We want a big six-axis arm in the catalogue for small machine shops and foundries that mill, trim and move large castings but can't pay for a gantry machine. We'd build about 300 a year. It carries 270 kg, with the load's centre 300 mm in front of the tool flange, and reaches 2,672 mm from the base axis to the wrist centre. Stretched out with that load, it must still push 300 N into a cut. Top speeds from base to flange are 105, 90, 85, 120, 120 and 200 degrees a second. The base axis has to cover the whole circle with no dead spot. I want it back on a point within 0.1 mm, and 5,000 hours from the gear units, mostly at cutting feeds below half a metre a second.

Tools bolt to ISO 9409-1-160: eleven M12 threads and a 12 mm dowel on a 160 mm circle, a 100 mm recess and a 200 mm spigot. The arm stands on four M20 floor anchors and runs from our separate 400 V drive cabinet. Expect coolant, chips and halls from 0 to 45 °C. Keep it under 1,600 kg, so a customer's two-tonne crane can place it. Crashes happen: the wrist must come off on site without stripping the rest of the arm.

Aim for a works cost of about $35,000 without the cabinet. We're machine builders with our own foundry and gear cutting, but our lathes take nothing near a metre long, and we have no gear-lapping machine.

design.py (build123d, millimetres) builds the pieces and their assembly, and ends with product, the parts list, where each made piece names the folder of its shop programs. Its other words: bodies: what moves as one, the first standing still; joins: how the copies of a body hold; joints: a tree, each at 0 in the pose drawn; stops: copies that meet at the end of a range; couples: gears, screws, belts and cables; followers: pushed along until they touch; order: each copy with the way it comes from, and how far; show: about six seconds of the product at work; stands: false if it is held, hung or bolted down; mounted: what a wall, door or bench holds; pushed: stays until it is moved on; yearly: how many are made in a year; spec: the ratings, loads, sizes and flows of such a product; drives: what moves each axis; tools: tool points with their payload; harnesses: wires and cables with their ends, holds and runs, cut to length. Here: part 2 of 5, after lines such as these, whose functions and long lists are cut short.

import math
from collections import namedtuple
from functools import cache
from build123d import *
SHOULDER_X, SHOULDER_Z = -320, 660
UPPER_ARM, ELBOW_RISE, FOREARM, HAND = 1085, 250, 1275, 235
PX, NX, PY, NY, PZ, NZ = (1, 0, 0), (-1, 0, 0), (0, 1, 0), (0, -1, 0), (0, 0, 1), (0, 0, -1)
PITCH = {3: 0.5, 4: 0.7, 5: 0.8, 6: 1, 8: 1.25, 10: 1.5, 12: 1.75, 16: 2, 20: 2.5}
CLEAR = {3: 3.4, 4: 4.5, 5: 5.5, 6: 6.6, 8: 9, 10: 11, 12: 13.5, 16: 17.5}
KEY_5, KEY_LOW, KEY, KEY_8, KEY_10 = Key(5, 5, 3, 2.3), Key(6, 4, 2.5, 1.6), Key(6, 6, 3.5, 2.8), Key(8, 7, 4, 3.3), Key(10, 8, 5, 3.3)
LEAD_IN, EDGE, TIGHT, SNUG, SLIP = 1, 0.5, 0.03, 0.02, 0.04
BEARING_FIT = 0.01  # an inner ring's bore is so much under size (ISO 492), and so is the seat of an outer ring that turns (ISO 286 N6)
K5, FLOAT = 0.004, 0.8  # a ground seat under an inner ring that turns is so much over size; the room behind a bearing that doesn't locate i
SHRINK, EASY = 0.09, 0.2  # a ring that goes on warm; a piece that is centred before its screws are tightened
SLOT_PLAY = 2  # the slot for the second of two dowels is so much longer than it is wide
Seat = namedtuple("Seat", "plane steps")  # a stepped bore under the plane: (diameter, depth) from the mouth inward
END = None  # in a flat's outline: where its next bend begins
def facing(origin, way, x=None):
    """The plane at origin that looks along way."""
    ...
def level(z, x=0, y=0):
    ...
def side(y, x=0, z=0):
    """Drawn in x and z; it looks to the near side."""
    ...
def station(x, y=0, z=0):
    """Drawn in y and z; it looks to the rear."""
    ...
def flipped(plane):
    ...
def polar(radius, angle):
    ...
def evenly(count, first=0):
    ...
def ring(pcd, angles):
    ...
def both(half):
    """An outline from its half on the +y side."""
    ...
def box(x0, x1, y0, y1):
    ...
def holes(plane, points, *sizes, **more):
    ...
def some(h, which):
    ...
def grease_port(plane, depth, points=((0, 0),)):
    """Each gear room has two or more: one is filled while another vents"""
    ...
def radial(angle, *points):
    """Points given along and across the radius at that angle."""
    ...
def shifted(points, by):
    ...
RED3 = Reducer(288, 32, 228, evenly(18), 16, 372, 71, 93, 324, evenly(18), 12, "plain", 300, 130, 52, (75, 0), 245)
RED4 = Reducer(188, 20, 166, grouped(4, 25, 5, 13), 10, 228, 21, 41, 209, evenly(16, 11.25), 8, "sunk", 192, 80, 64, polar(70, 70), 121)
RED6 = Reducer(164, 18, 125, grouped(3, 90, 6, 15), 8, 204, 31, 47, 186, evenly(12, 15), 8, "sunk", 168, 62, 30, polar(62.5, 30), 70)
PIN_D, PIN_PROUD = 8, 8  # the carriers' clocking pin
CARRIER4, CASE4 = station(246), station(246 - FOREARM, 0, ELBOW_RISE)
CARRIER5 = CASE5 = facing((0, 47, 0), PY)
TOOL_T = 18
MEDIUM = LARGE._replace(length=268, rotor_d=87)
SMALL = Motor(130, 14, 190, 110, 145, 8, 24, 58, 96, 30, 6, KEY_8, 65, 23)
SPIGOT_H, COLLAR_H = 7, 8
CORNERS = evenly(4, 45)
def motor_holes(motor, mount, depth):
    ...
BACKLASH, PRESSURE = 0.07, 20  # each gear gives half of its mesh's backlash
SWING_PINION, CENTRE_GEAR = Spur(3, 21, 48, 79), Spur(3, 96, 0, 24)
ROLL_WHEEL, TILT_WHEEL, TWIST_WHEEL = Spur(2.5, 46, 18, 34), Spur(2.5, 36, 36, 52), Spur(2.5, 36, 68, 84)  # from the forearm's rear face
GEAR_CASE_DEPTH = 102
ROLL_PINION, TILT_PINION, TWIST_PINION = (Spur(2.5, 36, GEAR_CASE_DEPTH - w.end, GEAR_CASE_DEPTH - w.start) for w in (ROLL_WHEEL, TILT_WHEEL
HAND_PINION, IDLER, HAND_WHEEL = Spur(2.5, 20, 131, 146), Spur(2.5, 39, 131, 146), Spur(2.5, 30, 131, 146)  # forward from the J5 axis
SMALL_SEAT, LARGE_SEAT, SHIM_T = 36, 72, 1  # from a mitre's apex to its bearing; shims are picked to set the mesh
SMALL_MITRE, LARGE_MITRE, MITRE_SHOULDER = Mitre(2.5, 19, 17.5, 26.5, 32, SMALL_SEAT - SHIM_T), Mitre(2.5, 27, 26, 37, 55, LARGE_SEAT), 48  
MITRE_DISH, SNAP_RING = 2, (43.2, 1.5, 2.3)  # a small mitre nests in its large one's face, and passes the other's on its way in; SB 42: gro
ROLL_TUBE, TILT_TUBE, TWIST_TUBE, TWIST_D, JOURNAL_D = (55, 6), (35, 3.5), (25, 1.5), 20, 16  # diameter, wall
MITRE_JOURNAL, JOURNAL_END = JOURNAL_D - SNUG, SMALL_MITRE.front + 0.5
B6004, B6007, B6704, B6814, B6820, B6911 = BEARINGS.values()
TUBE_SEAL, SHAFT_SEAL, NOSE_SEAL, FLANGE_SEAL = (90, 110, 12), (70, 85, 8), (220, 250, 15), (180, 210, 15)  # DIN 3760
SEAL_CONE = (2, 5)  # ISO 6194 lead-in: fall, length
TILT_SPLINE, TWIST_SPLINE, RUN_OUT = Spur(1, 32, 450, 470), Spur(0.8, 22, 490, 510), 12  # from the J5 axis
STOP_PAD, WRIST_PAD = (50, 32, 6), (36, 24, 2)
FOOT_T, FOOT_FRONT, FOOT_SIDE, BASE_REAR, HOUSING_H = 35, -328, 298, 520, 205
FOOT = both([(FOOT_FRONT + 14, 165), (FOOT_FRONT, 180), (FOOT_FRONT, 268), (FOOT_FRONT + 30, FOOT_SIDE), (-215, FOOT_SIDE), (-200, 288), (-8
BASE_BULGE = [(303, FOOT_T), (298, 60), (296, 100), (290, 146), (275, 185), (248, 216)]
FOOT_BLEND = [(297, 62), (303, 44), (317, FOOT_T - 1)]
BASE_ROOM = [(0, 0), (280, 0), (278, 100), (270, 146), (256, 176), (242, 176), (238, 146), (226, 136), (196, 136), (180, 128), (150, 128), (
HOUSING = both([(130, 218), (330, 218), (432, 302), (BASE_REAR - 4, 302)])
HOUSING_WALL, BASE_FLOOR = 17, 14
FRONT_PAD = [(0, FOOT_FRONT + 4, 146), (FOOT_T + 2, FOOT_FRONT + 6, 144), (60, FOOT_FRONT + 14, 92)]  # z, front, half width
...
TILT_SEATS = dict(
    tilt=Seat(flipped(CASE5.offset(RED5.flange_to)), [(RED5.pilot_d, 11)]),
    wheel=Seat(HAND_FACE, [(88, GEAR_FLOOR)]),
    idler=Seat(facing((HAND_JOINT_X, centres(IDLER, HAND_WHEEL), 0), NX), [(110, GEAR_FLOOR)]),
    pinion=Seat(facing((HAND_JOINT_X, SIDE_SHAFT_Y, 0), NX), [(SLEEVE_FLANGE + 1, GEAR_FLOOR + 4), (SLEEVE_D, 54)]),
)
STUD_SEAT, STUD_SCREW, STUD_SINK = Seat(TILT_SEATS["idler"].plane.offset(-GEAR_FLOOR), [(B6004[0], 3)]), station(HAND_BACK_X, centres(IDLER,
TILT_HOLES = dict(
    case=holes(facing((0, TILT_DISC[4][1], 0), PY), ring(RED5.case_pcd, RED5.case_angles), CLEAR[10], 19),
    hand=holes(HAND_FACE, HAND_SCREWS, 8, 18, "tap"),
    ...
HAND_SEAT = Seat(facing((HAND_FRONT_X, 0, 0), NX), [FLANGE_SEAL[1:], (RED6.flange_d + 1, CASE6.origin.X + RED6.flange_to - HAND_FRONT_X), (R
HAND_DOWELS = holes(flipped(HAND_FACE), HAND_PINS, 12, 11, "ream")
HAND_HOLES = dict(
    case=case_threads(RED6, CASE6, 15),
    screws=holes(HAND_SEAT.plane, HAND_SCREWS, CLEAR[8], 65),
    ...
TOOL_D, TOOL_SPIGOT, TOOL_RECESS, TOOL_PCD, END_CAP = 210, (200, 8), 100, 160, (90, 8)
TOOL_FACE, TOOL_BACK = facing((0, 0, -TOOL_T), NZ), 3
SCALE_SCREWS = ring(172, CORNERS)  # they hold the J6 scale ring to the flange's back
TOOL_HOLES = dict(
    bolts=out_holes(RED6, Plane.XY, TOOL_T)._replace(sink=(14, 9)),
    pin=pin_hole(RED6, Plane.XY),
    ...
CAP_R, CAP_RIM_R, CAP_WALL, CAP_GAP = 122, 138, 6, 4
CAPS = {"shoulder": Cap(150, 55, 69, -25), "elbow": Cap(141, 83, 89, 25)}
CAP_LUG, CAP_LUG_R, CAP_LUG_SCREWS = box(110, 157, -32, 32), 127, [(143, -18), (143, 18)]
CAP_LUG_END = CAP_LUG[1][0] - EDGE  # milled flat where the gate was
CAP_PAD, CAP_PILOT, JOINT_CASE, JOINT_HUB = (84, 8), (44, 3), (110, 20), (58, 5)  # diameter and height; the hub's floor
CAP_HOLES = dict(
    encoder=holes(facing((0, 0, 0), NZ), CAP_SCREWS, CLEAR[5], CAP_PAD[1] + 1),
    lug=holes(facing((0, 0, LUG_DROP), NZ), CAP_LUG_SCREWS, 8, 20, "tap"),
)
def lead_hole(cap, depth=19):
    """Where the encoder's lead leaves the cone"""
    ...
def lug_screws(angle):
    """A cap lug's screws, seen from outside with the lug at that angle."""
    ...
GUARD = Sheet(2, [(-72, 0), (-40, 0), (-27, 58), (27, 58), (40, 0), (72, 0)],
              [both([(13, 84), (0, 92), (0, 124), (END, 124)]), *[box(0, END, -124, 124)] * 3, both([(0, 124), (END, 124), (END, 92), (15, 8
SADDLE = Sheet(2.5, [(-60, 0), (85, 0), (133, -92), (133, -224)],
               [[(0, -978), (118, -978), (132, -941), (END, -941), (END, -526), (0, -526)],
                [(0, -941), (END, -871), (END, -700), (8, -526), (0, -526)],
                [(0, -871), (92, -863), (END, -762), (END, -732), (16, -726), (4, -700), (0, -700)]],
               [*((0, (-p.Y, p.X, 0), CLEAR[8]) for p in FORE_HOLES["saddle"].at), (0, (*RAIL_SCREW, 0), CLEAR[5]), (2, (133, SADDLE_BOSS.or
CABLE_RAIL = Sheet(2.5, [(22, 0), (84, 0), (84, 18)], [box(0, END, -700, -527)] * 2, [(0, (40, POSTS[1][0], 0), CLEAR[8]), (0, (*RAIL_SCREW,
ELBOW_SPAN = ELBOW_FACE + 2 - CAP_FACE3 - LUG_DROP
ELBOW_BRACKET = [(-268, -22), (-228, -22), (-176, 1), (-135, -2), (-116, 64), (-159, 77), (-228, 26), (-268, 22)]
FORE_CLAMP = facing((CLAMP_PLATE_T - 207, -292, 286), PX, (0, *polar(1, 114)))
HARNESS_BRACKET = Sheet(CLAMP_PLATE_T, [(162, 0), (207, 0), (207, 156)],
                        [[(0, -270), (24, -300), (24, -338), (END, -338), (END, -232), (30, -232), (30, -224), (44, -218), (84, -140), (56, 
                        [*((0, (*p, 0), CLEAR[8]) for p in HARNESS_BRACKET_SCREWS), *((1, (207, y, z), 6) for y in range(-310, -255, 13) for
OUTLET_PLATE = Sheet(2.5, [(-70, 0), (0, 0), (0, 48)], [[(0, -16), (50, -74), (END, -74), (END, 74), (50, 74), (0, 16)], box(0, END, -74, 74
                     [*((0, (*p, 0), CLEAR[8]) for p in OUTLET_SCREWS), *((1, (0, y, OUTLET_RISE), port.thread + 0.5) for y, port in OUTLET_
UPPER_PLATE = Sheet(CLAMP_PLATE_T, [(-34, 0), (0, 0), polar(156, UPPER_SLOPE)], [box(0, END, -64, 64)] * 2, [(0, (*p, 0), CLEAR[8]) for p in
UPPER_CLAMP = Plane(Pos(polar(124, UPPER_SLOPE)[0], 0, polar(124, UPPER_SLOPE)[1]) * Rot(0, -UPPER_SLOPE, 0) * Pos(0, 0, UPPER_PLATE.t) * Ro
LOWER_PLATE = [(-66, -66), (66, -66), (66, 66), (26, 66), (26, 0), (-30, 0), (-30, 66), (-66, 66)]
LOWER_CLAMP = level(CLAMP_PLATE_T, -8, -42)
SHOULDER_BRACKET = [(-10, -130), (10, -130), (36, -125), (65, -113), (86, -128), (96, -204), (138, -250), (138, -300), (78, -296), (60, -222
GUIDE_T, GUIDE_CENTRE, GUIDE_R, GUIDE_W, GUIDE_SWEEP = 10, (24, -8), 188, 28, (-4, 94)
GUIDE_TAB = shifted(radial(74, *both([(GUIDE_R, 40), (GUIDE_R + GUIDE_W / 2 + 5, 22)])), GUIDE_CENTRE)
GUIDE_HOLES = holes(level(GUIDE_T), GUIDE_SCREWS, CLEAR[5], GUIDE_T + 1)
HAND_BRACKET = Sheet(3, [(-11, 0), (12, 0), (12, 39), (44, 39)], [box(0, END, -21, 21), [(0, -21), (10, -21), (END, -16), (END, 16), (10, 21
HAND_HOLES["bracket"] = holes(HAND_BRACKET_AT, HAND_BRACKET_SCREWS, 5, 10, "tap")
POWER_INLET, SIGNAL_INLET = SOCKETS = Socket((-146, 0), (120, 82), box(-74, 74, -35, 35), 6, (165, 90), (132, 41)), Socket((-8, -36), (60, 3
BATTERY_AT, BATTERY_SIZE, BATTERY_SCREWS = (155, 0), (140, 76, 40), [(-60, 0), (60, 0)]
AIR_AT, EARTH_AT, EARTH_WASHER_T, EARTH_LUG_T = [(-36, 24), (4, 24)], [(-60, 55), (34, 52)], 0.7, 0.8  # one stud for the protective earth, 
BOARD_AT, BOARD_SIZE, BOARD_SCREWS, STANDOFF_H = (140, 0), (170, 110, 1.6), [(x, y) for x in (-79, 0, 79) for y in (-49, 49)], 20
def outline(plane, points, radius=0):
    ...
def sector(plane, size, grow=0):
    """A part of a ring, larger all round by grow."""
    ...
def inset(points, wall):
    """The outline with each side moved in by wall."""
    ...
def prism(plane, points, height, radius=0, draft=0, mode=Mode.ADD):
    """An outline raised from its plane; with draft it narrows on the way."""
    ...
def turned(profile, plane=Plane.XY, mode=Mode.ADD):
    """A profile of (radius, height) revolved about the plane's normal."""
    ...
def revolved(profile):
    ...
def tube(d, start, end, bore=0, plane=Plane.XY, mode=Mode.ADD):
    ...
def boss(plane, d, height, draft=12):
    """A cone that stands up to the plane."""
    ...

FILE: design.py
def stepped(outside, inside, start=0, edge=EDGE):
    """The section of a turned piece from (diameter, up to z) outside and inside, with its standing edges chamfered."""
    def wall(steps):
        heights = [start, *(z for d, z in steps)]
        return [(d / 2, z) for k, (d, _) in enumerate(steps) for z in heights[k:k + 2]]
    corners, section = [Vector(p) for p in wall(outside) + wall(inside or [(0, outside[-1][1])])[::-1]], []
    for k, p in enumerate(corners):
        back, on = corners[k - 1] - p, corners[(k + 1) % len(corners)] - p
        standing = p.X > 0 and on.cross(back).Z > 0 and min(back.length, on.length) > 2 * edge
        section += [p + back.normalized() * edge, p + on.normalized() * edge] if standing else [p]
    return [(p.X, p.Y) for p in section]


def coned(section, end):
    """The section with a lead-in for the shaft seal on the land that ends at this height."""
    r, (fall, length) = SHAFT_SEAL[0] / 2, SEAL_CONE
    return [(r - fall, z) if (a, z) == (r - EDGE, end) else (r, end + math.copysign(length, z - end)) if a == r and abs(z - end) == EDGE else (a, z) for a, z in section]


def seat_section(seat):
    section, top = [(0, 0)], 0
    for d, depth in seat.steps:
        section += [(d / 2 + LEAD_IN, -top), (d / 2, -top - LEAD_IN), (d / 2, -depth)]
        top = depth
    return [*section, (0, -top)]


def bore(*seats):
    add([seat.plane * revolved(seat_section(seat)) for seat in seats], mode=Mode.SUBTRACT)


def drilled(h):
    """Diameter and depth that the drill cuts for these holes."""
    pitch = h.pitch or PITCH.get(h.d)
    if h.kind == "tap":
        return round(h.d - pitch, 2), h.depth + 3 * pitch
    if h.kind == "ream":
        return h.d - (0.15 if h.d < 13 else 0.25), h.depth + 0.6
    return h.d, h.depth


def drill(*patterns):
    cuts = []
    for h in patterns:
        d, depth = drilled(h)
        section = [(0, 0), *([(h.sink[0] / 2, 0), (h.sink[0] / 2, -h.sink[1]), (h.d / 2, -h.sink[1])] if h.sink else [(h.d / 2, 0)]), (h.d / 2, -h.depth)]
        if h.kind == "countersunk":
            del section[2]
        section += [(d / 2, -h.depth), (d / 2, -depth)] * (depth > h.depth)
        hole = revolved([*section, (0, -depth - 0.3 * d * (h.kind in ("blind", "ream")))])
        cuts += [facing(p, h.way) * hole for p in h.at]
    if cuts:
        add(cuts, mode=Mode.SUBTRACT)


def dowel_slot(pair, grow=0):
    """Of two dowels, the first locates in a reamed hole; the second only clocks, in a slot that points at the first"""
    width = pair.d + SNUG + 2 * grow
    with BuildSketch(facing(pair.at[1], pair.way, pair.at[0] - pair.at[1])) as sketch:
        SlotOverall(width + SLOT_PLAY, width)
    return sketch.sketch


def pierce(points, d, start, end):
    with Locations(*((*p, (start + end) / 2) for p in points)):
        Cylinder(d / 2, end - start, mode=Mode.SUBTRACT)


# Castings


def cradle(stock=0):
    """The wall that holds the stop dog's track."""
    foot, top, draft = HOUSING_H - 7, CRADLE_TOP + stock, 1.5
    lean = lambda z: (CRADLE_TOP - z) * math.tan(math.radians(draft))
    with BuildPart() as part:
        turned([(KEEPER.inner + 2 - lean(foot), foot), (KEEPER.outer + lean(foot), foot), (KEEPER.outer + lean(top), top), (KEEPER.inner + 2 - lean(top), top)])
        prism(level(foot), box(HOUSING[0][0] + 10, BASE_REAR, -CRADLE_SIDE, CRADLE_SIDE), 80, draft=draft, mode=Mode.INTERSECT)
    return part.part


@cache
def base_outside():
    with BuildPart() as part:
        with BuildSketch(Plane.XZ):
            with BuildLine():
                ThreePointArc(*FOOT_BLEND)
                Polyline(FOOT_BLEND[-1], (0, FOOT_BLEND[-1][1]), (0, FOOT_BLEND[0][1]), FOOT_BLEND[0])
            make_face()
        revolve(axis=Axis.Z)
        prism(Plane.XY, inset(FOOT, 2), 2 * FOOT_T, 10, 2, Mode.INTERSECT)
        with BuildSketch(Plane.XZ):
            with BuildLine():
                Spline(*BASE_BULGE)
                Polyline(BASE_BULGE[-1], (0, BASE_BULGE[-1][1]), (0, 0), (BASE_BULGE[0][0] + 1, 0), BASE_BULGE[0])
            make_face()
        revolve(axis=Axis.Z)
        prism(Plane.XY, FOOT, FOOT_T, 10, 2)
        loft([outline(level(z), box(front, FRONT_STEP[1][0], -half, half), 12) for z, front, half in FRONT_PAD], ruled=True)
        prism(Plane.XY, FRONT_STEP, FRONT_STEP_H, 6, 3)
        prism(Plane.XY, SIDE_LUG, SIDE_LUG_H, 12, 1.5)
        housing = prism(Plane.XY, HOUSING, HOUSING_H, 14, 1.2, Mode.PRIVATE)
        add(housing.fillet(6, housing.edges().group_by(Axis.Z)[-1]))
        prism(PANEL, box(-PANEL_W / 2, PANEL_W / 2, -PANEL_H / 2, PANEL_H / 2), -14, 8)
        for p in EYES:
            prism(level(HOUSING_H - 1, *p), box(-19, 19, -17, 17), EYE_PAD + 1, 5, 10)
    return part.part


@cache
def base_room():
    """Open below; a tunnel leads to the connector panel"""
    with BuildPart() as part:
        prism(level(BASE_FLOOR), inset(HOUSING, HOUSING_WALL + 3), HOUSING_H - HOUSING_WALL - BASE_FLOOR, 10)
        prism(Plane.XY, box(0, BASE_REAR, -255, 255), HOUSING_H, mode=Mode.INTERSECT)
        tube(560, BASE_ROOM[-1][1] - 4, HOUSING_H, mode=Mode.SUBTRACT)
        turned(BASE_ROOM)
        prism(Plane.XY, box(122, 300, -62, 62), BASE_FLOOR, 10, mode=Mode.SUBTRACT)
        prism(Plane.XY, EARTH_BLOCK, 70, 4, mode=Mode.SUBTRACT)
        prism(level(OUTLET_RIB_Z), OUTLET_RIB, 40, 4, mode=Mode.SUBTRACT)
        prism(PANEL, inset(box(-PANEL_W / 2, PANEL_W / 2, -PANEL_H / 2, PANEL_H / 2), PANEL_RIM), -30, 8)
    return part.part


def make_base():
    with BuildPart() as part:
        add([base_outside(), cradle()])
        add(base_room(), mode=Mode.SUBTRACT)
        for z, size in TRACK_LEVELS:
            extrude(sector(level(z), size), CRADLE_TOP - z, dir=PZ, mode=Mode.SUBTRACT)
        bore(BASE_CUP, BASE_SEAT)
        drill(*BASE_HOLES.values())
    return part.part


@cache
def turret_blank():
    with BuildPart() as part:
        toward_cheek = [(x + 84 * (x < -500), z - (8 + 36 * (z >= 500)) * (x < -500)) for x, z in STOP_LUG]
        loft([outline(side(y), points, 5) for y, points in ((STOP_Y[0], STOP_LUG), (STOP_Y[1], STOP_LUG), (-14, toward_cheek))], ruled=True)
        tube(2 * CHEEK_R + 20, 0, 100, plane=side(CHEEK_Y + 8, SHOULDER_X, SHOULDER_Z), mode=Mode.SUBTRACT)
        prism(station(-480), STOP_BEVEL, -90, mode=Mode.SUBTRACT)
        turned(DISC)
        prism(level(DECK_UNDER), DECK, DECK_Z - DECK_UNDER, 5)
        prism(level(SMALL_PAD_Z[0]), SMALL_PAD, SMALL_PAD_Z[1] - SMALL_PAD_Z[0], 4)
        loft([outline(side(CAP_FACE2 + LUG_DROP), BRACKET_PAD, 6), outline(side(-110), box(-275, -130, 335, 415), 6)], ruled=True)
        turned([(0, CHEEK_Y), (CHEEK_R - 2, CHEEK_Y), (CHEEK_R, CHEEK_Y + 2), (CHEEK_R, -14), (CHEEK_R - 4, -4), (CHEEK_R - 14, 0), (126, 0), (122, 4), (0, 4)], facing((SHOULDER_X, 0, SHOULDER_Z), PY))
        prism(side(-4), PEDESTAL, PEDESTAL_T, 14)
        for pocket in PEDESTAL_POCKETS:
            prism(side(0), pocket, PEDESTAL_T - 20, 8, mode=Mode.SUBTRACT)
        prism(side(RIB_Y[1]), RIB, RIB_Y[1] - RIB_Y[0], 10)
        for x0, x1, top in RIB_BOSSES:
            prism(side(RIB_Y[0] + 5), box(x0, x1, DECK_Z - 12, top), 15, 7)
        for lug in (CHEEK_LUG, HOIST_LUG, HORN):
            prism(side(CHEEK_LUG_Y[1]), lug, CHEEK_LUG_Y[1] - CHEEK_LUG_Y[0], 6)
        prism(SWING_MOUNT, box(-88, 88, -88, 88), 50, 16)
        tube(SWING_CASE[0] + 2, -9, 0, plane=SWING_ENCODER)
        add(revolved(DISC_GROOVE) - prism(level(DISC_Z), STRIKER, DECK_Z - DISC_Z, mode=Mode.PRIVATE), mode=Mode.SUBTRACT)
    return part.part


def make_turret():
    with BuildPart() as part:
        add(turret_blank())
        bore(*TURRET_SEATS.values())
        drill(*TURRET_HOLES.values())
    return part.part


def arm_outline(y, shoulder, beam, elbow, wall):
    """Two hubs and the waisted beam between them."""
    low, high = 12, -10
    a, b = Vector(polar(shoulder - wall, low)), Vector(polar(elbow - wall, high)) + (0, UPPER_ARM)
    with BuildSketch(side(y)) as sketch:
        with BuildLine():
            flank = Spline(a, *((x - wall, z) for x, z in beam), b, tangents=[polar(1, low + 90), polar(1, high + 90)])
            mirror(flank, Plane.YZ)
            ThreePointArc(b, (0, UPPER_ARM + elbow - wall), (-b.X, b.Y))
            ThreePointArc((-a.X, a.Y), (0, wall - shoulder), a)
        make_face()
    return sketch.sketch


def arm_section(z, outer, fall, inner, wall):
    reach = 240
    edge = outer + wall + (fall + 0.2) * (reach / 150) ** 2
    with BuildSketch(level(z)) as sketch:
        with BuildLine():
            Spline((-reach, edge), (0, outer + wall), (reach, edge))
            Polyline((reach, edge), (reach, inner - wall), (-reach, inner - wall), (-reach, edge))
        make_face()
    return sketch.sketch

@cache
def arm_body(wall=0):
    with BuildPart() as part:
        loft([arm_outline(*row, wall) for row in ARM_OUTLINES], ruled=True)
        loft([arm_section(*row, wall) for row in ARM_ROWS], mode=Mode.INTERSECT)
        cheeks = [f for f in part.faces() if abs(f.normal_at().Y) > 0.7]
        fillet([e for f in cheeks for e in f.edges()], ARM_EDGE)
    return part.part


@cache
def arm_outside():
    with BuildPart() as part:
        add(arm_body())
        for name in ARM_BOSSES:
            for p in ARM_HOLES[name].at:
                boss(facing(p, NY), BOSS_D, 24)
                if "equipment" in name:
                    boss(facing(p, NY).offset(-BOSS_BLEND), BOSS_D + 3, 17, 25)
        for plane in CORE_HOLES:
            boss(plane, CORE_D + 16, 14)
        for lug in ARM_LUGS:
            prism(*lug, 3)
    return part.part


@cache
def arm_room():
    """The hollow of the beam, with three core holes"""
    with BuildPart() as part:
        add(arm_body(ARM_WALL))
        for relief, recess in zip(ARM_RELIEFS, ARM_RECESSES):
            wide, narrow, step = relief.steps[0][0] / 2 + ARM_WALL, recess.steps[0][0] / 2 + ARM_WALL, relief.steps[0][1] + ARM_WALL
            turned([(0, 0), (wide + step - 10, 0), (wide, 10 - step), (wide, -step), (narrow, -step - 50), (narrow, -400), (0, -400)], relief.plane, Mode.SUBTRACT)
        for plane in CORE_HOLES:
            tube(CORE_D, -45, 0, plane=plane)
    return part.part


def recess_floor(recess):
    return recess.plane.offset(-recess.steps[0][1])


def hub_bosses(seat, recess, stock=0):
    """In a hub's recess: the post whose spigot centres the encoder, and the land on which the cap's seal runs."""
    height, top, end = recess_floor(recess).origin.Y - seat.origin.Y, (ENCODER_SPIGOT[0] - SNUG) / 2 + stock, ENCODER_SPIGOT[1] + stock
    turned([(0, end), (top - EDGE, end), (top, end - EDGE), (top, stock), (41, stock), (43, -20), (43, -height - 1), (0, -height - 1)], seat)
    tube(SEAL_LAND[1], -1, SEAL_LAND[2] + stock, SEAL_LAND[0], recess_floor(recess))


def arm_relief(seat):
    """Clears the neighbouring link and the reducer's case."""
    (wide, step), (narrow, floor) = seat.steps
    with BuildPart() as part:
        turned([(0, 0), (wide / 2 + step, 0), (wide / 2, -step), (narrow / 2, -step), (narrow / 2, -floor), (0, -floor)], seat.plane)
        for lug in ARM_LUGS:
            prism(*lug, 3, mode=Mode.SUBTRACT)
    return part.part


def make_upper_arm():
    with BuildPart() as part:
        add(arm_outside())
        add([arm_room(), *map(arm_relief, ARM_RELIEFS)], mode=Mode.SUBTRACT)
        bore(*ARM_RECESSES, *ARM_SEATS)
        for seat, recess in zip(ENCODER_SEATS, ARM_RECESSES):
            hub_bosses(seat, recess)
        drill(*ARM_HOLES.values())
    return part.part


def tangents(radius, keel_y, keel_z, keel_r):
    """Centres of the tube and the keel, the way from one to the other, and the angle from it to where their tangents touch."""
    top, keel = Vector(0, ELBOW_RISE), Vector(keel_y, keel_z)
    return top, keel, (keel - top).normalized(), math.degrees(math.acos((radius - keel_r) / (keel - top).length))


def fore_section(x, radius, keel_y, keel_z, keel_r):
    top, keel, down, spread = tangents(radius, keel_y, keel_z, keel_r)
    far, near = down.rotate(Axis.Z, spread), down.rotate(Axis.Z, -spread)
    with BuildSketch(station(x)) as sketch:
        with BuildLine():
            ThreePointArc(top + far * radius, top - down * radius, top + near * radius)
            Line(top + near * radius, keel + near * keel_r)
            ThreePointArc(keel + near * keel_r, keel + down * keel_r, keel + far * keel_r)
            Line(keel + far * keel_r, top + far * radius)
        make_face()
    return sketch.sketch


def keel_room(x, radius, keel_y, keel_z, keel_r):
    top, keel, down, spread = tangents(radius, keel_y, keel_z, keel_r)
    corners = [top + down.rotate(Axis.Z, a) * (radius - FORE_WALL - 3) for a in (spread, -spread)] + [keel + down.rotate(Axis.Z, spread * k / 2) * (keel_r - FORE_WALL) for k in range(-2, 3)]
    return outline(station(x), [(p.X, p.Y) for p in corners])


@cache
def fore_outside():
    with BuildPart() as part:
        loft([fore_section(*row) for row in FORE_ROWS])
        seat = RED3.flange_d / 2 + 1
        turned([(0, ELBOW_FACE), (seat, ELBOW_FACE), (seat, ELBOW_FACE + 2), (ELBOW_HUB_R - 2, ELBOW_FACE + 2), (ELBOW_HUB_R, ELBOW_FACE + 6), (ELBOW_HUB_R + 2, ELBOW_BACK - 12), (ELBOW_HUB_R - 10, ELBOW_BACK), (0, ELBOW_BACK)], facing((0, 0, 0), PY))
        prism(station(ELBOW_HUB_R + 4), HUB_PAD, -22, 5)
        prism(side(ELBOW_STOP_Y[1]), radial(ELBOW_STOP_ANGLE, *ELBOW_STOP), ELBOW_STOP_Y[1] - ELBOW_STOP_Y[0])
        loft([outline(side(y), points, radius) for y, points, radius in FLARE])
        turned([(0, -5), (MOTOR_BAY_R + 8, -5), (MOTOR_BAY_R + 12, 190), (0, 190)], flipped(ELBOW_MOUNT), Mode.SUBTRACT)
        add(prism(REAR, GEAR_CASE_OUTLINE, -REAR_FLANGE_T, 16, mode=Mode.PRIVATE) - tube(2 * MOTOR_BAY_R + 10, -250, 0, plane=ELBOW_MOUNT, mode=Mode.PRIVATE))
        tube(MOTOR_PAD_D, 0, 40, plane=ELBOW_MOUNT)
        prism(level(ELBOW_RISE + 105, POSTS[2][0]), box(-20, 20, -48, 48), POSTS[2][1] - ELBOW_RISE - 105, 14, 4)
        for x, top in POSTS[:2]:
            for y in (-40, 40):
                boss(level(top, x, y), POST_D, top - ELBOW_RISE - 102, 4)
        for plane in (SADDLE_BOSS, CLIP_AT):
            boss(plane, 28, 22)
        prism(OUTLET_AT, [(-72, 0), (-69, -14), (-11, -14), (-8, 0), (-11, 14), (-69, 14)], -52)
        prism(MOTOR_CLAMP, box(-52, 52, -22, 22), -10, 6)
        for points, length in NOSE_PADS:
            prism(station(NOSE_X + 1, 0, ELBOW_RISE), points, length, 3)
        boss(facing(FORE_HOLES["nose_grease"].at[0], NZ), 30, 12)
    return part.part


@cache
def fore_room():
    """The hollow between the nose's bulkhead and the rear wall, and the reducers' grease rooms"""
    with BuildPart() as part:
        turned([(0, NOSE_X), *((radius - FORE_WALL, x) for x, radius, *keel in FORE_ROWS[::4]), (0, FORE_ROWS[-1][0])], station(0, 0, ELBOW_RISE))
        loft([keel_room(*row) for row in FORE_ROWS[4:]], ruled=True)
        prism(side(200), box(*FORE_ROOM, -300, 500), 400, mode=Mode.INTERSECT)
        turned([(0, -80), (MOTOR_BAY_R + 20, -80), (MOTOR_BAY_R + 26, 220), (0, 220)], flipped(ELBOW_MOUNT), Mode.SUBTRACT)
        prism(side(200), box(-120, 200, -300, 0), 400, mode=Mode.SUBTRACT)
        prism(side(FLARE_ROOM_Y[1]), FLARE_ROOM, FLARE_ROOM_Y[1] - FLARE_ROOM_Y[0], 16)
        turned([(0, 24), (84, 24), (90, 50), (130, 50), (134, 66), (0, 66)], ELBOW_MOUNT)
        tube(RED4.pilot_d + 4, 56, RED4.length + 3, plane=CASE4)
        tube(SHAFT_SEAL[0] + 7, RED4.length, RED4.length + 30, plane=CASE4)
    return part.part


def make_forearm():
    with BuildPart() as part:
        add(fore_outside())
        add(fore_room(), mode=Mode.SUBTRACT)
        bore(*FORE_SEATS.values())
        drill(*FORE_HOLES.values())
    return part.part


GEAR_CASE_SEATS = [Seat(flipped(m), [(SMALL.spigot, 15)]) for m in WRIST_MOUNTS]
TAIL_SEAT = Seat(flipped(REAR.offset(88)), [(B6004[1], 9 + FLOAT)])  # its bearing keeps the three wheels and their shafts from moving back
TAIL_FLOOR, TAIL_RELIEF = TAIL_SEAT.plane.offset(-TAIL_SEAT.steps[0][1]), (34, 0.5)  # diameter, depth: only the outer ring can touch the floor
GEAR_CASE_DOWELS = holes(REAR, GEAR_CASE_PINS, PIN_D, 11, "ream")._replace(way=Vector(NX))
GEAR_CASE_HOLES = dict(
    screws=holes(REAR.offset(GEAR_CASE_DEPTH), GEAR_CASE_SCREWS, CLEAR[10], GEAR_CASE_DEPTH + 1),
    pins=some(GEAR_CASE_DOWELS, [0]),
    grease=grease_port(facing((REAR_X + 50, GEAR_CASE_OUTLINE[2][0], ELBOW_RISE), PY), 16),
    vent=grease_port(facing((REAR_X + 50, 0, ELBOW_RISE + GEAR_CASE_OUTLINE[0][1] - 1), PZ), 12),
    **{f"motor{k}": motor_holes(SMALL, m, 18) for k, m in enumerate(WRIST_MOUNTS)},
)


@cache
def gear_case_outside():
    """Carries the three wrist motors"""
    with BuildPart() as part:
        prism(REAR, GEAR_CASE_OUTLINE, GEAR_CASE_DEPTH, 16, 1.2)
    return part.part


@cache
def gear_case_room():
    with BuildPart() as part:
        prism(REAR, inset(GEAR_CASE_OUTLINE, 10), 88, 10, 1.2)
        for name, d, height in (("gear_case", 24, 88), ("pins", 26, 18), ("rear_tooling", 28, 10)):
            for p in FORE_HOLES[name].at:
                tube(d, 0, height, plane=facing(p, PX), mode=Mode.SUBTRACT)
    return part.part


def make_gear_case():
    with BuildPart() as part:
        add(gear_case_outside())
        add(gear_case_room(), mode=Mode.SUBTRACT)
        bore(*GEAR_CASE_SEATS, TAIL_SEAT)
        tube(TAIL_RELIEF[0], -TAIL_RELIEF[1], 0, plane=TAIL_FLOOR, mode=Mode.SUBTRACT)
        drill(*GEAR_CASE_HOLES.values())
        extrude(dowel_slot(GEAR_CASE_DOWELS), -GEAR_CASE_DOWELS.depth, mode=Mode.SUBTRACT)
    return part.part


def wrist_body(wall):
    loft([outline(side(y), inset(points, wall), radius - wall) for y, points, radius in WRIST_ROWS], ruled=True)
    loft([outline(station(x), inset(box(near, far, -half, half), wall), 0.9 * (half - wall)) for x, near, far, half in NECK_ROWS])


@cache
def wrist_outside():
    with BuildPart() as part:
        wrist_body(0)
        prism(NECK_PAD_AT, NECK_PAD, -22, 6)
        for plane in (NECK_BOSS, NECK_PORT):
            boss(plane, 20, 8)
        for plane in WRIST_PADS:
            prism(plane, inset(box(-WRIST_PAD[0] / 2, WRIST_PAD[0] / 2, -WRIST_PAD[1] / 2, WRIST_PAD[1] / 2), -2), 8, 3, mode=Mode.SUBTRACT)
        turned(ROLL_FLANGE, station(0))
        turned(TILT_FLANGE, facing((0, 0, 0), PY))
    return part.part


@cache
def wrist_room():
    """The mitre gears' grease room, open to the cover and to both reducers"""
    with BuildPart() as part:
        wrist_body(WRIST_WALL)
        prism(side(22), box(-200, 150, -100, 100), 136, mode=Mode.INTERSECT)
        prism(side(-108), inset(WRIST_OUTLINE, 22), -108 - WRIST_COVER_Y, 12)
        tube(CARTRIDGE_D + 3, 0, 200, plane=station(0))
        tube(110, -40, 0, plane=CARRIER5)
    return part.part


def make_wrist_housing():
    with BuildPart() as part:
        add(wrist_outside())
        add(wrist_room(), mode=Mode.SUBTRACT)
        tube(2 * ROLL_FLANGE[3][0] + 2, -BACK_CUTTER[1], 0, 2 * BACK_R, ROLL_BACK, Mode.SUBTRACT)
        with BuildSketch(TILT_BACK):
            with BuildLine(mode=Mode.PRIVATE):
                middle = CenterArc((0, 0), BACK_R + BACK_CUTTER[0] / 2, TILT_BACK_ARC[0], TILT_BACK_ARC[1] - TILT_BACK_ARC[0])
            SlotArc(middle, BACK_CUTTER[0])
        extrude(amount=BACK_CUTTER[1], dir=NY, mode=Mode.SUBTRACT)
        bore(*WRIST_SEATS.values())
        drill(*WRIST_HOLES.values())
    return part.part


@cache
def tilt_outside():
    with BuildPart() as part:
        loft([outline(station(x), points, 10) for x, points in ((HAND_JOINT_X, HAND_OUTLINE), (HAND_JOINT_X + 6, HAND_OUTLINE), (HAND_BACK_X, HAND_BACK))], ruled=True)
        add(turned(TILT_DISC, facing((0, 0, 0), PY), Mode.PRIVATE) - prism(side(TILT_DISC[1][1]), box(-130, TILT_LAND_X, -80, 80), -2, mode=Mode.PRIVATE))
        prism(side(TILT_DISC[4][1]), both([(-135, 72), (-50, 96)]), 16)
        turned([(0, 130), (46, 130), (43, 192), (35, 200), (0, 200)], facing((0, 0, 0), PY))
        tube(DUCT_D, -130, 0, plane=station(0, SIDE_SHAFT_Y))
    return part.part


@cache
def tilt_room():
    """The way of the J6 drive round the J5 reducer"""
    with BuildPart() as part:
        tube(66, 120, 191, plane=facing((0, 0, 0), PY))
        tube(SLEEVE_D + 2, HAND_JOINT_X + TILT_SEATS["pinion"].steps[-1][1], 0, plane=station(0, SIDE_SHAFT_Y))
    return part.part


def make_tilting_housing():
    with BuildPart() as part:
        add(tilt_outside())
        add(tilt_room(), mode=Mode.SUBTRACT)
        bore(*TILT_SEATS.values(), STUD_SEAT)
        drill(*TILT_HOLES.values())
    return part.part


SCALLOP_D = 18


def make_output_housing():
    with BuildPart() as part:
        prism(station(HAND_STEP_X), HAND_OCTAGON, HAND_FRONT_X - HAND_STEP_X, 10)
        for p in HAND_SCREWS:
            tube(SCALLOP_D, HAND_FRONT_X, HAND_STEP_X, plane=station(0, *p), mode=Mode.SUBTRACT)
        prism(station(HAND_STEP_X), HAND_OUTLINE, HAND_JOINT_X - HAND_STEP_X, 10)
        bore(HAND_SEAT)
        drill(*HAND_HOLES.values())
        extrude(dowel_slot(HAND_DOWELS), -HAND_DOWELS.depth, mode=Mode.SUBTRACT)
    return part.part


@cache
def cap_outside(cap):
    with BuildPart() as part:
        turned([(0, 0), (CAP_R, 0), (cap.cone_r, cap.cone_depth), (CAP_RIM_R + 0.5, cap.cone_depth), (CAP_RIM_R, cap.depth), (0, cap.depth)])
        fillet(part.edges().sort_by(Axis.Z)[0], 3)
        prism(level(cap.cone_depth), CAP_LUG, LUG_DROP - 3 - cap.cone_depth, 6, 1.2)
    return part.part


def cap_room(cap, stock=0):
    knee = cap.cone_depth * (CAP_RIM_R - CAP_R) / (cap.cone_r - CAP_R)
    pad, pilot, top = CAP_PAD[1] + stock, (CAP_PILOT[0] - SLIP) / 2 + stock, CAP_PAD[1] + CAP_PILOT[1] + stock
    return revolved([(0, top), (pilot - EDGE, top), (pilot, top - EDGE), (pilot, pad), (CAP_PAD[0] / 2, pad), (CAP_PAD[0] / 2, CAP_WALL),
                     (CAP_R - 8, CAP_WALL), (CAP_R - 4, CAP_WALL + 4), (CAP_RIM_R - CAP_WALL - 1, knee), (CAP_RIM_R - CAP_WALL, cap.depth), (0, cap.depth)])


def cap_holes(cap):
    return [*CAP_HOLES.values(), holes(lead_hole(cap), [(0, 0)], 12, 14)]


def cap_casting(cap):
    with BuildPart() as part:
        add(cap_outside(cap))
        add(cap_room(cap), mode=Mode.SUBTRACT)
        tube(3 * CAP_R, 0, LUG_DROP, 2 * CAP_LUG_R, mode=Mode.SUBTRACT)
        prism(station(CAP_LUG_END), box(-40, 40, 0, cap.depth), 1, mode=Mode.SUBTRACT)
        drill(*cap_holes(cap))
    return part.part


def make_shoulder_cap():
    return cap_casting(CAPS["shoulder"])


def make_elbow_cap():
    return cap_casting(CAPS["elbow"])


WRIST_COVER_EDGE = 3
WRIST_COVER_HOLES = dict(
    screws=holes(level(WRIST_COVER_T), WRIST_COVER_SCREWS, CLEAR[8], WRIST_COVER_T + 1, sink=(15, 3)),
    plugs=holes(level(WRIST_COVER_T), [(-22, -28), (52, 28)], 6, WRIST_COVER_T + 3, "tap"),
)


def make_wrist_cover():
    with BuildPart() as part:
        prism(Plane.XY, WRIST_OUTLINE, WRIST_COVER_T, WRIST_ROWS[-1][2])
        chamfer(part.edges().group_by(Axis.Z)[-1], WRIST_COVER_EDGE)
        drill(*WRIST_COVER_HOLES.values())
    return part.part


# Sheet pieces


def legs(sheet):
    """For each flat of a folded sheet: its plane, its outline, its length and the angle of the bend after it. The inner radius is 1.2 thicknesses."""
    corners = [Vector(x, 0, z) for x, z in sheet.path]
    ways = [(b - a).normalized() for a, b in zip(corners, corners[1:])]
    angles = [math.degrees(math.atan2(-a.cross(b).Y, a.dot(b))) for a, b in zip(ways, ways[1:])] + [0]
    backs = [0] + [(bend_radius(sheet) + sheet.t * (a > 0)) * math.tan(math.radians(abs(a) / 2)) for a in angles]
    for k, way in enumerate(ways):
        length = (corners[k + 1] - corners[k]).length - backs[k] - backs[k + 1]
        yield Plane(corners[k] + way * backs[k], way, way.cross(Vector(PY))), [(length if s is END else s, y) for s, y in sheet.flats[k]], length, angles[k]


def bend_radius(sheet):
    return 1.2 * sheet.t


def folded(sheet, *tapped):
    with BuildPart() as part:
        flats = list(legs(sheet))
        for plane, points, length, angle in flats:
            prism(plane, points, sheet.t)
            if angle:
                edge = [y for s, y in points if s == length]
                centre = plane.from_local_coords((length, 0, sheet.t + bend_radius(sheet) if angle > 0 else -bend_radius(sheet)))
                end = outline(Plane(plane.from_local_coords((length, 0)), PY, plane.x_dir), box(min(edge), max(edge), 0, sheet.t))
                revolve(end, Axis(centre, NY if angle > 0 else PY), abs(angle))
        for k, point, d in sheet.holes:
            tube(d, -1, sheet.t + 1, plane=facing(point, flats[k][0].z_dir), mode=Mode.SUBTRACT)
        drill(*tapped)
    return part.part


def clamp_threads(plane):
    return holes(plane, CLAMP_SCREWS, 6, CLAMP_PLATE_T + 3, "tap")


BRACKET_CLAMP = Plane(HARNESS_BRACKET_AT.location.inverse() * FORE_CLAMP.location)


def make_harness_guard():
    return folded(GUARD)


def make_saddle_plate():
    return folded(SADDLE)


def make_cable_rail():
    return folded(CABLE_RAIL)


def make_outlet_plate():
    return folded(OUTLET_PLATE)


def make_harness_bracket():
    return folded(HARNESS_BRACKET, clamp_threads(BRACKET_CLAMP))


def make_upper_clamp_plate():
    return folded(UPPER_PLATE, clamp_threads(UPPER_CLAMP))


def make_wrist_cable_bracket():
    return folded(HAND_BRACKET)


def make_lower_clamp_plate(tapped=True):
    with BuildPart() as part:
        prism(Plane.XY, LOWER_PLATE, CLAMP_PLATE_T, 6)
        pierce(LOWER_PLATE_SCREWS, CLEAR[8], 0, CLAMP_PLATE_T)
        if tapped:
            drill(clamp_threads(LOWER_CLAMP))
    return part.part


def make_shoulder_bracket():
    with BuildPart() as part:
        prism(Plane.XY, SHOULDER_BRACKET, LUG_DROP, 5)
        pierce([*lug_screws(SHOULDER_LUG_ANGLE), *((p.X - SHOULDER_X, p.Z - SHOULDER_Z) for p in TURRET_HOLES["bracket"].at)], CLEAR[8], 0, LUG_DROP)
    return part.part

def make_elbow_bracket():
    with BuildPart() as part:
        prism(Plane.XY, ELBOW_BRACKET, LUG_DROP, 5)
        pierce(lug_screws(180 + ELBOW_LUG_ANGLE - ELBOW_BRACKET_ANGLE), CLEAR[8], 0, LUG_DROP)
        pierce(ELBOW_BRACKET_SCREWS, CLEAR[10], 0, LUG_DROP)
    return part.part


POST_HOLES = [holes(end, ELBOW_BRACKET_SCREWS, CLEAR[10], ELBOW_SPAN / 2 + 2) for end in (level(ELBOW_SPAN), facing((0, 0, 0), NZ))]


def make_elbow_post():
    with BuildPart() as part:
        with BuildSketch(level(0, -ELBOW_POST_R)):
            Rectangle(*ELBOW_POST)
        extrude(amount=ELBOW_SPAN)
        drill(*POST_HOLES)
    return part.part


def make_cable_guide(with_holes=True):
    with BuildPart() as part:
        with BuildSketch():
            with BuildLine(mode=Mode.PRIVATE):
                middle = CenterArc(GUIDE_CENTRE, GUIDE_R, GUIDE_SWEEP[0], GUIDE_SWEEP[1] - GUIDE_SWEEP[0])
            SlotArc(middle, GUIDE_W)
            Polygon((95, -2), (216, -28), (212, 6), (130, 46), (86, 46), align=None)
            add(outline(Plane.XY, GUIDE_TAB))
        extrude(amount=GUIDE_T)
        if with_holes:
            drill(GUIDE_HOLES)
    return part.part


def make_stop_dog():
    with BuildPart() as part:
        extrude(sector(Plane.XY, DOG_BODY), DOG_BODY_H, dir=PZ)
        extrude(sector(Plane.XY, DOG_NOSE), DOG_H, dir=PZ)
    return part.part


def make_dog_keeper():
    """Holds the dog down in its track, and guides its nose."""
    with BuildPart() as part:
        extrude(sector(Plane.XY, KEEPER), KEEPER_T, dir=PZ)
        extrude(sector(Plane.XY, KEEPER_SLOT, DOG_PLAY), KEEPER_T, dir=PZ, mode=Mode.SUBTRACT)
        pierce(KEEPER_SCREWS, CLEAR[12], 0, KEEPER_T)
    return part.part


def make_stop_buffer():
    with BuildPart() as part:
        tube(BUFFER_D, -BUFFER_L / 2, BUFFER_L / 2, BUFFER_D - 2 * BUFFER_WALL)
        drill(BUFFER_HOLE)
    return part.part


PANEL_BOLTS = {4: [*shifted(SIGNAL_INLET.screws, SIGNAL_INLET.at), *shifted(BATTERY_SCREWS, BATTERY_AT)], 6: shifted(POWER_INLET.screws, POWER_INLET.at)}


def make_connector_panel():
    with BuildPart() as part:
        with BuildSketch():
            RectangleRounded(PANEL_W, PANEL_H, 8)
            for socket in SOCKETS:
                with Locations(socket.at):
                    RectangleRounded(*socket.cut, 3, mode=Mode.SUBTRACT)
        extrude(amount=PANEL_T)
        pierce([*PANEL_SCREWS, *EARTH_AT], CLEAR[6], 0, PANEL_T)
        for m, points in PANEL_BOLTS.items():
            pierce(points, CLEAR[m], 0, PANEL_T)
        pierce(shifted(BOARD_SCREWS, BOARD_AT), CLEAR[3], 0, PANEL_T)
        pierce(AIR_AT, AIR_PORT.thread + 0.5, 0, PANEL_T)
        pierce([BATTERY_AT], 16.5, 0, PANEL_T)
    return part.part


def make_panel_gasket():
    with BuildPart() as part:
        with BuildSketch():
            RectangleRounded(PANEL_W, PANEL_H, 8)
            RectangleRounded(PANEL_W - 2 * PANEL_RIM, PANEL_H - 2 * PANEL_RIM, 8, mode=Mode.SUBTRACT)
        extrude(amount=GASKET_T)
        pierce(PANEL_SCREWS, CLEAR[6], 0, GASKET_T)
    return part.part


def make_wrist_gasket():
    with BuildPart() as part:
        prism(Plane.XY, WRIST_OUTLINE, GASKET_T, WRIST_ROWS[-1][2])
        prism(Plane.XY, inset(WRIST_OUTLINE, 22), GASKET_T, 12, mode=Mode.SUBTRACT)
        pierce(WRIST_COVER_SCREWS, CLEAR[8], 0, GASKET_T)
    return part.part


def rubber_pad(length, width, thickness):
    with BuildPart() as part:
        with BuildSketch():
            RectangleRounded(length, width, 2)
        extrude(amount=thickness)
    return part.part


def make_stop_pad():
    return rubber_pad(*STOP_PAD)


def make_wrist_pad():
    return rubber_pad(*WRIST_PAD)


def make_junction_board():
    with BuildPart() as part:
        with BuildSketch():
            Rectangle(*BOARD_SIZE[:2])
        extrude(amount=BOARD_SIZE[2])
        pierce(BOARD_SCREWS, 3.2, 0, BOARD_SIZE[2])
    return part.part


# Turned pieces: sections from (diameter, up to z) outside and inside
# The scale rings of J4 and J6 carry a bought, graduated band, which lies below their seal's land: outside, from, to, bore
ROLL_BAND, TWIST_BAND = (218, 22, 32, 216), (178, 18, 26, 176)
# The J6 ring slides on the reducer's carrier over an O-ring and comes off with the tool flange; the reducer's screws then lie behind the flange seal alone
SCALE_CORD, SCALE_CORD_AT = 2, 11.5
WASHER_T, TAIL_AT, WHEEL_SHOULDER = 3, TWIST_WHEEL.end + 1, 148
# The large mitre shuts both inner rings and this spacer against the J5 stub's collar, and the retainer holds the rear outer ring.
# The J6 stub's bearing is clamped between its shoulder and the small mitre, and a snap ring holds it in the large one
SPACER = LARGE_SEAT + B6007[2], CARTRIDGE_END - B6007[2]
TWIST_WELDS, TWIST_SPIGOT = (TWIST_SPLINE.end + 8, FOREARM + REAR_X + 38), TWIST_TUBE[0] - 2 * TWIST_TUBE[1]


def pinion_section(gear, motor, hub_d):
    """A motor's pinion, from the collar of its shaft; teeth beyond the shaft's end stand round the end washer."""
    end = max(gear.end, motor.shaft_l)
    outside = [(hub_d, gear.start), (tip_d(gear), gear.end)] + [(hub_d, end)] * (end > gear.end)
    return stepped(outside, [(motor.shaft_d, motor.shaft_l)] + [(36, end)] * (end > motor.shaft_l), COLLAR_H)


def tip_d(gear):
    return gear.module * (gear.teeth + 2)


def socket_bore(spline):
    return spline.module * (spline.teeth - 1.5)


def socket_outline(spline):
    """What the broach cuts: a groove for each tooth, with the tooth's flanks."""
    m, pitch = spline.module, spline.module * spline.teeth / 2
    flank = [(r, math.degrees(gap_angle(m, spline.teeth, r) - SNUG / r)) for r in (pitch + m * k for k in (-0.9, -0.3, 0.4, 1.2))]
    groove = [*flank, *((r, 360 / spline.teeth - a) for r, a in reversed(flank))]
    return [polar(r, first + a) for first in evenly(spline.teeth) for r, a in groove]


def scale_section(land_d, band, inside):
    """The seal's land, a lead-in for its lip, and the seat of the band."""
    r, (_, step, end, seat_d) = land_d / 2, band
    lead_in = {(r, step - EDGE): (r, step - 3), (r - EDGE, step): (r - 1.2, step)}
    return [lead_in.get(p, p) for p in stepped([(land_d, step), (seat_d + SHRINK, end)], inside)]


def mitre_section(gear, inside, hub, dish=0):
    """Tip cone and back cone, then the hub, the bore, and the dish in the face."""
    pitch, lean = gear.module * gear.teeth / 2, gear.module / math.sqrt(2)
    body, toe = stepped([(2 * pitch, gear.back), *hub], inside, gear.front + dish), gear.front * (pitch + lean) / (pitch - lean)
    face = [(toe - EDGE - dish, gear.front + dish), (toe - EDGE, gear.front)] * bool(dish)
    return [(toe, gear.front), (pitch + lean, pitch - lean), (2 * pitch - gear.back, gear.back), *(p for p in body if p[0] < pitch - 1), *face]


SECTIONS = dict(
    cable_tube=stepped([(140 - EASY / 2, TUBE_FLOOR + TUBE_FLANGE), (TUBE_SEAL[0], SWING_ENCODER.origin.Z + SWING_HUB[1]), (SWING_HUB[3] - SLIP, TUBE_TOP)], [(TUBE_BORE, TUBE_TOP)], TUBE_FLOOR, 0.8),
    roll_scale=scale_section(NOSE_SEAL[0], ROLL_BAND, [(2 * ROLL_FLANGE[4][0] - SHRINK, ROLL_BAND[2])]),
    twist_scale=scale_section(FLANGE_SEAL[0], TWIST_BAND, [(RED6.lip_d + SLIP, RED6.lip_t - TOOL_BACK), (RED6.pilot_d + 2, TWIST_BAND[2])]),
    tool_flange=stepped([(TOOL_SPIGOT[0] - SLIP, TOOL_SPIGOT[1] - TOOL_T), (TOOL_D, TOOL_BACK)], [(TOOL_RECESS, -END_CAP[1]), (END_CAP[0], 0), (RED6.lip_d, TOOL_BACK)], -TOOL_T, 1),
    swing_pinion=pinion_section(SWING_PINION, MEDIUM, 50),
    centre_gear=stepped([(tip_d(CENTRE_GEAR), CENTRE_GEAR.end), (107, 34), (B6820[0], 47)], [(CENTRE_PILOT, 5), (93, 47)]),
    roll_pinion=pinion_section(ROLL_PINION, SMALL, 46),
    tilt_pinion=pinion_section(TILT_PINION, SMALL, 46),
    twist_pinion=pinion_section(TWIST_PINION, SMALL, 46),
    roll_wheel=coned(stepped([(B6814[0], 0), (76, ROLL_WHEEL.start), (tip_d(ROLL_WHEEL), ROLL_WHEEL.end)], [(ROLL_TUBE[0] + 1, 0), (ROLL_TUBE[0] - TIGHT, 20), (B6007[1] - BEARING_FIT, ROLL_WHEEL.end)], -28), -28),
    tilt_wheel=stepped([(50, TILT_WHEEL.start), (tip_d(TILT_WHEEL), TILT_WHEEL.end), (56, 66)], [(TILT_TUBE[0] - TIGHT, 54), (B6004[1] - BEARING_FIT, 66)], ROLL_WHEEL.end),
    twist_wheel=stepped([(32, TWIST_WHEEL.start), (tip_d(TWIST_WHEEL), TWIST_WHEEL.end), (32, TAIL_AT)], [(TWIST_D - TIGHT, TAIL_AT)], 66),
    small_mitre=mitre_section(SMALL_MITRE, [(JOURNAL_D, SMALL_MITRE.hub_end)], [(SMALL_MITRE.hub_d, SMALL_MITRE.hub_end)]),
    large_mitre=mitre_section(LARGE_MITRE, [(B6004[1] - BEARING_FIT, SMALL_SEAT + B6004[2]), (TILT_TUBE[0] - SNUG, LARGE_MITRE.hub_end)],
                              [(60, MITRE_SHOULDER), (LARGE_MITRE.hub_d, LARGE_MITRE.hub_end - 5), (45, LARGE_MITRE.hub_end)], MITRE_DISH),  # the last step takes a puller's jaws
    neck_cartridge=stepped([(CARTRIDGE_D - 2, 198), (CARTRIDGE_D - EASY / 2, CARTRIDGE_SEAT_X + CARTRIDGE_SHIM_T), (CARTRIDGE_FLANGE, CARTRIDGE_END)],
                           [(B6007[1], SPACER[0] + FLOAT), (55, SPACER[1]), (B6007[1], CARTRIDGE_END)], LARGE_SEAT),
    stub_spacer=stepped([(42, SPACER[1])], [(B6007[0] + EASY, SPACER[1])], SPACER[0]),
    hand_pinion=stepped([(30, HAND_PINION.start), (tip_d(HAND_PINION), HAND_PINION.end)], [(JOURNAL_D - TIGHT, HAND_PINION.end)], 129),
    pinion_sleeve=stepped([(SLEEVE_D - 1, 96), (SLEEVE_D + TIGHT, 125), (SLEEVE_FLANGE, 129)], [(B6004[1], 48), (36, 117), (B6004[1], 129)], SMALL_SEAT),
    idler=stepped([(tip_d(IDLER), IDLER.end)], [(B6004[1] - BEARING_FIT, 143), (36, IDLER.end)], IDLER.start),
    idler_stud=stepped([(B6004[0], 143), (26, IDLER.end)], None, 126.5),
    hand_wheel=stepped([(tip_d(HAND_WHEEL), HAND_WHEEL.end), (30, WHEEL_SHOULDER)], [(TWIST_D - TIGHT, WHEEL_SHOULDER)], HAND_WHEEL.start),
    cross_shaft=stepped([(MITRE_JOURNAL, SMALL_MITRE.hub_end), (TWIST_D, SIDE_SHAFT_Y - SMALL_MITRE.hub_end), (MITRE_JOURNAL, SIDE_SHAFT_Y - JOURNAL_END)], None, JOURNAL_END),
    pinion_shaft=stepped([(MITRE_JOURNAL, SMALL_MITRE.hub_end), (TWIST_D, 129), (JOURNAL_D, HAND_PINION.end)], None, JOURNAL_END),
    twist_stub=stepped([(MITRE_JOURNAL, SMALL_MITRE.hub_end + 0.3), (TWIST_D + K5, SMALL_SEAT + B6004[2] + SHIM_T), (22, TILT_SPLINE.end - B6704[2]), (TWIST_D + K5, TWIST_SPLINE.start - RUN_OUT),
                        (tip_d(TWIST_SPLINE), TWIST_SPLINE.end)], None, JOURNAL_END, 0.2),
    tilt_stub=stepped([(B6007[0] + K5, CARTRIDGE_END), (40, CARTRIDGE_END + 5), (TILT_TUBE[0] + 2, TILT_SPLINE.start - RUN_OUT), (tip_d(TILT_SPLINE), TILT_SPLINE.end)],
                      [(24, TILT_SPLINE.end - B6704[2] - FLOAT), (B6704[1] - BEARING_FIT, TILT_SPLINE.end)], 50),
    twist_shaft=box(TWIST_SPIGOT / 2, TWIST_TUBE[0] / 2, *TWIST_WELDS),
    twist_journal=stepped([(TWIST_SPIGOT, TWIST_WELDS[1]), (TWIST_TUBE[0], FOREARM + REAR_X + 54), (TWIST_D + K5, FOREARM + REAR_X + TAIL_AT + B6004[2] - 1)], None, TWIST_WELDS[1] - 14),
    tilt_socket=stepped([(40, TILT_SPLINE.end + 14)], [(36, TILT_SPLINE.start - 4), (socket_bore(TILT_SPLINE), TILT_SPLINE.end + 2), (TILT_TUBE[0], TILT_SPLINE.end + 14)], TILT_SPLINE.start - 8),
    twist_socket=stepped([(TWIST_TUBE[0], TWIST_WELDS[0]), (TWIST_SPIGOT, TWIST_WELDS[0] + 8)], [(21, TWIST_SPLINE.start), (socket_bore(TWIST_SPLINE), TWIST_SPLINE.end + 2), (19.7, TWIST_WELDS[0] + 8)], TWIST_SPLINE.start - 3, 0.3),
)
END_FACE = facing((0, 0, SMALL_MITRE.front), NZ)
TURNED_HOLES = dict(
    cable_tube=[holes(level(TUBE_FLOOR + TUBE_FLANGE), ring(118, CORNERS), CLEAR[6], TUBE_FLANGE + 1),
                holes(level(TUBE_FLOOR + TUBE_FLANGE), [p for a in evenly(4) for p in radial(a, SUMP_AT)], SUMP_D, TUBE_FLANGE + 1)],  # one lies over the drain, however the tube is turned
    tool_flange=list(TOOL_HOLES.values()),
    twist_scale=[holes(flipped(Plane.XY), SCALE_SCREWS, 4, 7.5, "tap")],
    centre_gear=[holes(level(CENTRE_GEAR.end), ring(148, evenly(6)), CLEAR[8], CENTRE_GEAR.end + 1)],
    neck_cartridge=[holes(level(CARTRIDGE_END), CARTRIDGE_SCREWS, CLEAR[5], 9)],
    cross_shaft=[holes(end, [(0, 0)], 6, 11, "tap") for end in (flipped(level(JOURNAL_END)), level(SIDE_SHAFT_Y - JOURNAL_END))],
    pinion_shaft=[holes(flipped(level(JOURNAL_END)), [(0, 0)], 6, 11, "tap")],
    twist_stub=[holes(flipped(level(JOURNAL_END)), [(0, 0)], 6, 11, "tap")],
    idler_stud=[holes(level(IDLER.end), [(0, 0)], 8, 22, "tap")],
    roll_wheel=[holes(level(ROLL_WHEEL.end), ring(92, (90, 270)), 8, 19, "tap")],  # for a puller
)
TEETH = dict(swing_pinion=SWING_PINION, centre_gear=CENTRE_GEAR, roll_pinion=ROLL_PINION, tilt_pinion=TILT_PINION, twist_pinion=TWIST_PINION, roll_wheel=ROLL_WHEEL, tilt_wheel=TILT_WHEEL,
             twist_wheel=TWIST_WHEEL, hand_pinion=HAND_PINION, idler=IDLER, hand_wheel=HAND_WHEEL, small_mitre=SMALL_MITRE, large_mitre=LARGE_MITRE, tilt_stub=TILT_SPLINE, twist_stub=TWIST_SPLINE)
SPLINED = dict(tilt_socket=TILT_SPLINE, twist_socket=TWIST_SPLINE)
# Where the hob runs out, in front of a spline: diameter, from, to
RELIEFS = {name: (s.module * (s.teeth - 2.75), s.start - RUN_OUT, s.start) for name, s in TEETH.items() if s in SPLINED.values()}
# Between the J5 stub's two seats its rear bearing passes freely; and the grooves in bores: diameter, from, to
WAISTS = dict(tilt_stub=(B6007[0] - EASY, SPACER[0] + 4, SPACER[1] - 4))
GROOVES = dict(large_mitre=(SNAP_RING[0], SMALL_SEAT - SNAP_RING[1] - 0.1, SMALL_SEAT), twist_scale=(RED6.lip_d + 1.6 * SCALE_CORD, SCALE_CORD_AT - 1.3, SCALE_CORD_AT + 1.35))
# Keyed hubs: the shaft's diameter, and the key. The thin-walled tubes take small keys
KEYED = dict(swing_pinion=(MEDIUM.shaft_d, MEDIUM.key), roll_wheel=(ROLL_TUBE[0], KEY), tilt_wheel=(TILT_TUBE[0], KEY_LOW), large_mitre=(TILT_TUBE[0], KEY),
             **dict.fromkeys(("roll_pinion", "tilt_pinion", "twist_pinion"), (SMALL.shaft_d, SMALL.key)),
             **dict.fromkeys(("twist_wheel", "hand_wheel"), (TWIST_D, KEY)), **dict.fromkeys(("hand_pinion", "small_mitre"), (JOURNAL_D, KEY_5)))
KEY_L = 14
# The forearm's drive shafts, along z from the J5 axis: diameter, wall, from, to. They are too long for the lathe, so their lead-ins are ground: fall, length
SHAFTS, SHAFT_LEAD = dict(roll_tube=(*ROLL_TUBE, 328, FOREARM + REAR_X + 19), tilt_tube=(*TILT_TUBE, TILT_SPLINE.end + 2, FOREARM + REAR_X + 53)), (0.4, 1.5)
# Key seats: the middle of each, the shaft's diameter there, and the key
MITRE_KEY = (SMALL_MITRE.front + SMALL_MITRE.hub_end) / 2
KEY_SEATS = {name: [(middle, *KEYED[hub]) for middle, hub in seats] for name, seats in dict(
    roll_tube=[(SHAFTS["roll_tube"][2] + 9.5, "roll_wheel"), (SHAFTS["roll_tube"][3] - 9.5, "roll_wheel")], tilt_tube=[(SHAFTS["tilt_tube"][3] - 9.5, "tilt_wheel")],
    twist_journal=[(FOREARM + REAR_X + TWIST_WHEEL.end - 9, "twist_wheel")], tilt_stub=[(LARGE_MITRE.hub_end - 12, "large_mitre")], twist_stub=[(MITRE_KEY, "small_mitre")],
    cross_shaft=[(MITRE_KEY, "small_mitre"), (SIDE_SHAFT_Y - MITRE_KEY, "small_mitre")], pinion_shaft=[(MITRE_KEY, "small_mitre"), (HAND_PINION.end - 8.5, "hand_pinion")]).items()}


def gap_angle(module, teeth, radius):
    """Half the angle of the gap between two involute teeth at that radius, in radians."""
    pitch, alpha = module * teeth / 2, math.radians(PRESSURE)
    there = math.acos(min(pitch * math.cos(alpha) / radius, 1))
    return (math.pi * module / 2 + BACKLASH) / (2 * pitch) - (math.tan(alpha) - alpha) + math.tan(there) - there


def spur_gaps(gear):
    """All tooth gaps, the first on +x: involute flanks, and the root that the hob's rounded tip leaves."""
    m, alpha = gear.module, math.radians(PRESSURE)
    pitch, tip, flank = m * gear.teeth / 2, 0.25 * m, []
    corner = math.pi * m / 4 + BACKLASH / 2 - m * math.tan(alpha) - tip / math.cos(alpha)
    for slope in map(math.radians, (90, 45, 24)):
        depth = m + tip * math.sin(slope)
        run = depth / math.tan(slope)
        flank.append(polar(math.hypot(run, pitch - depth), math.degrees((corner + tip * math.cos(slope) - run) / pitch + math.atan2(run, pitch - depth))))
    flank += [polar(pitch + m * k, math.degrees(gap_angle(m, gear.teeth, pitch + m * k))) for k in (0.1, 1.05)]
    with BuildSketch(mode=Mode.PRIVATE) as gap:
        with BuildLine():
            mirror([ThreePointArc(*flank[:3]), ThreePointArc(*flank[2:])], Plane.XZ)
            (x0, y0), (x1, y1) = flank[0], flank[-1]
            Line((x0, y0), (x0, -y0))
            Polyline((x1, y1), (x1 + m, 0), (x1, -y1))
        make_face()
    with BuildSketch(level(gear.start)) as gaps:
        with PolarLocations(0, gear.teeth):
            add(gap.sketch)
    return gaps.sketch


def mitre_flank(gear):
    """One flank of the gap on +x at the heel, from root to tip: the involute of the back cone."""
    teeth, pitch = gear.teeth * math.sqrt(2), gear.module * gear.teeth / 2
    cone, points = gear.module * teeth / 2, []
    for k in (-1.2, -0.75, -0.4, 0, 0.4, 0.8, 1.3):
        radius = cone + gear.module * k
        up, across = polar(radius, math.degrees(gap_angle(gear.module, teeth, radius)))
        points.append(Vector(pitch + (up - cone) / math.sqrt(2), across, pitch - (up - cone) / math.sqrt(2)))
    return points


def mitre_gap(gear):
    """The gap narrows to the apex."""
    heel = Plane(Vector(1, 0, 1) * gear.module * gear.teeth / 2, (1, 0, -1), (1, 0, 1))
    with BuildPart() as gap:
        for size in (0.55, 1.1):
            flank = [tuple(heel.to_local_coords(p) * size)[:2] for p in mitre_flank(gear)]
            with BuildSketch(heel.offset((size - 1) * heel.origin.length)):
                with BuildLine():
                    mirror(Spline(*flank), Plane.XZ)
                    for x, y in (flank[0], flank[-1]):
                        Line((x, y), (x, -y))
                make_face()
        loft(ruled=True)
    return gap.part


def keyway(d, key, start, end):
    prism(level(start), box(0, d / 2 + key.proud, -key.width / 2, key.width / 2), end - start, mode=Mode.SUBTRACT)


def key_on(d, middle, length=KEY_L, key=KEY, mode=Mode.ADD):
    """A round-ended key on the +x side of a shaft, or its seat."""
    with BuildSketch(facing((d / 2 - key.sunk, 0, middle), PX, PZ)) as sketch:
        SlotOverall(length, key.width)
    extrude(sketch.sketch, key.height, mode=mode)
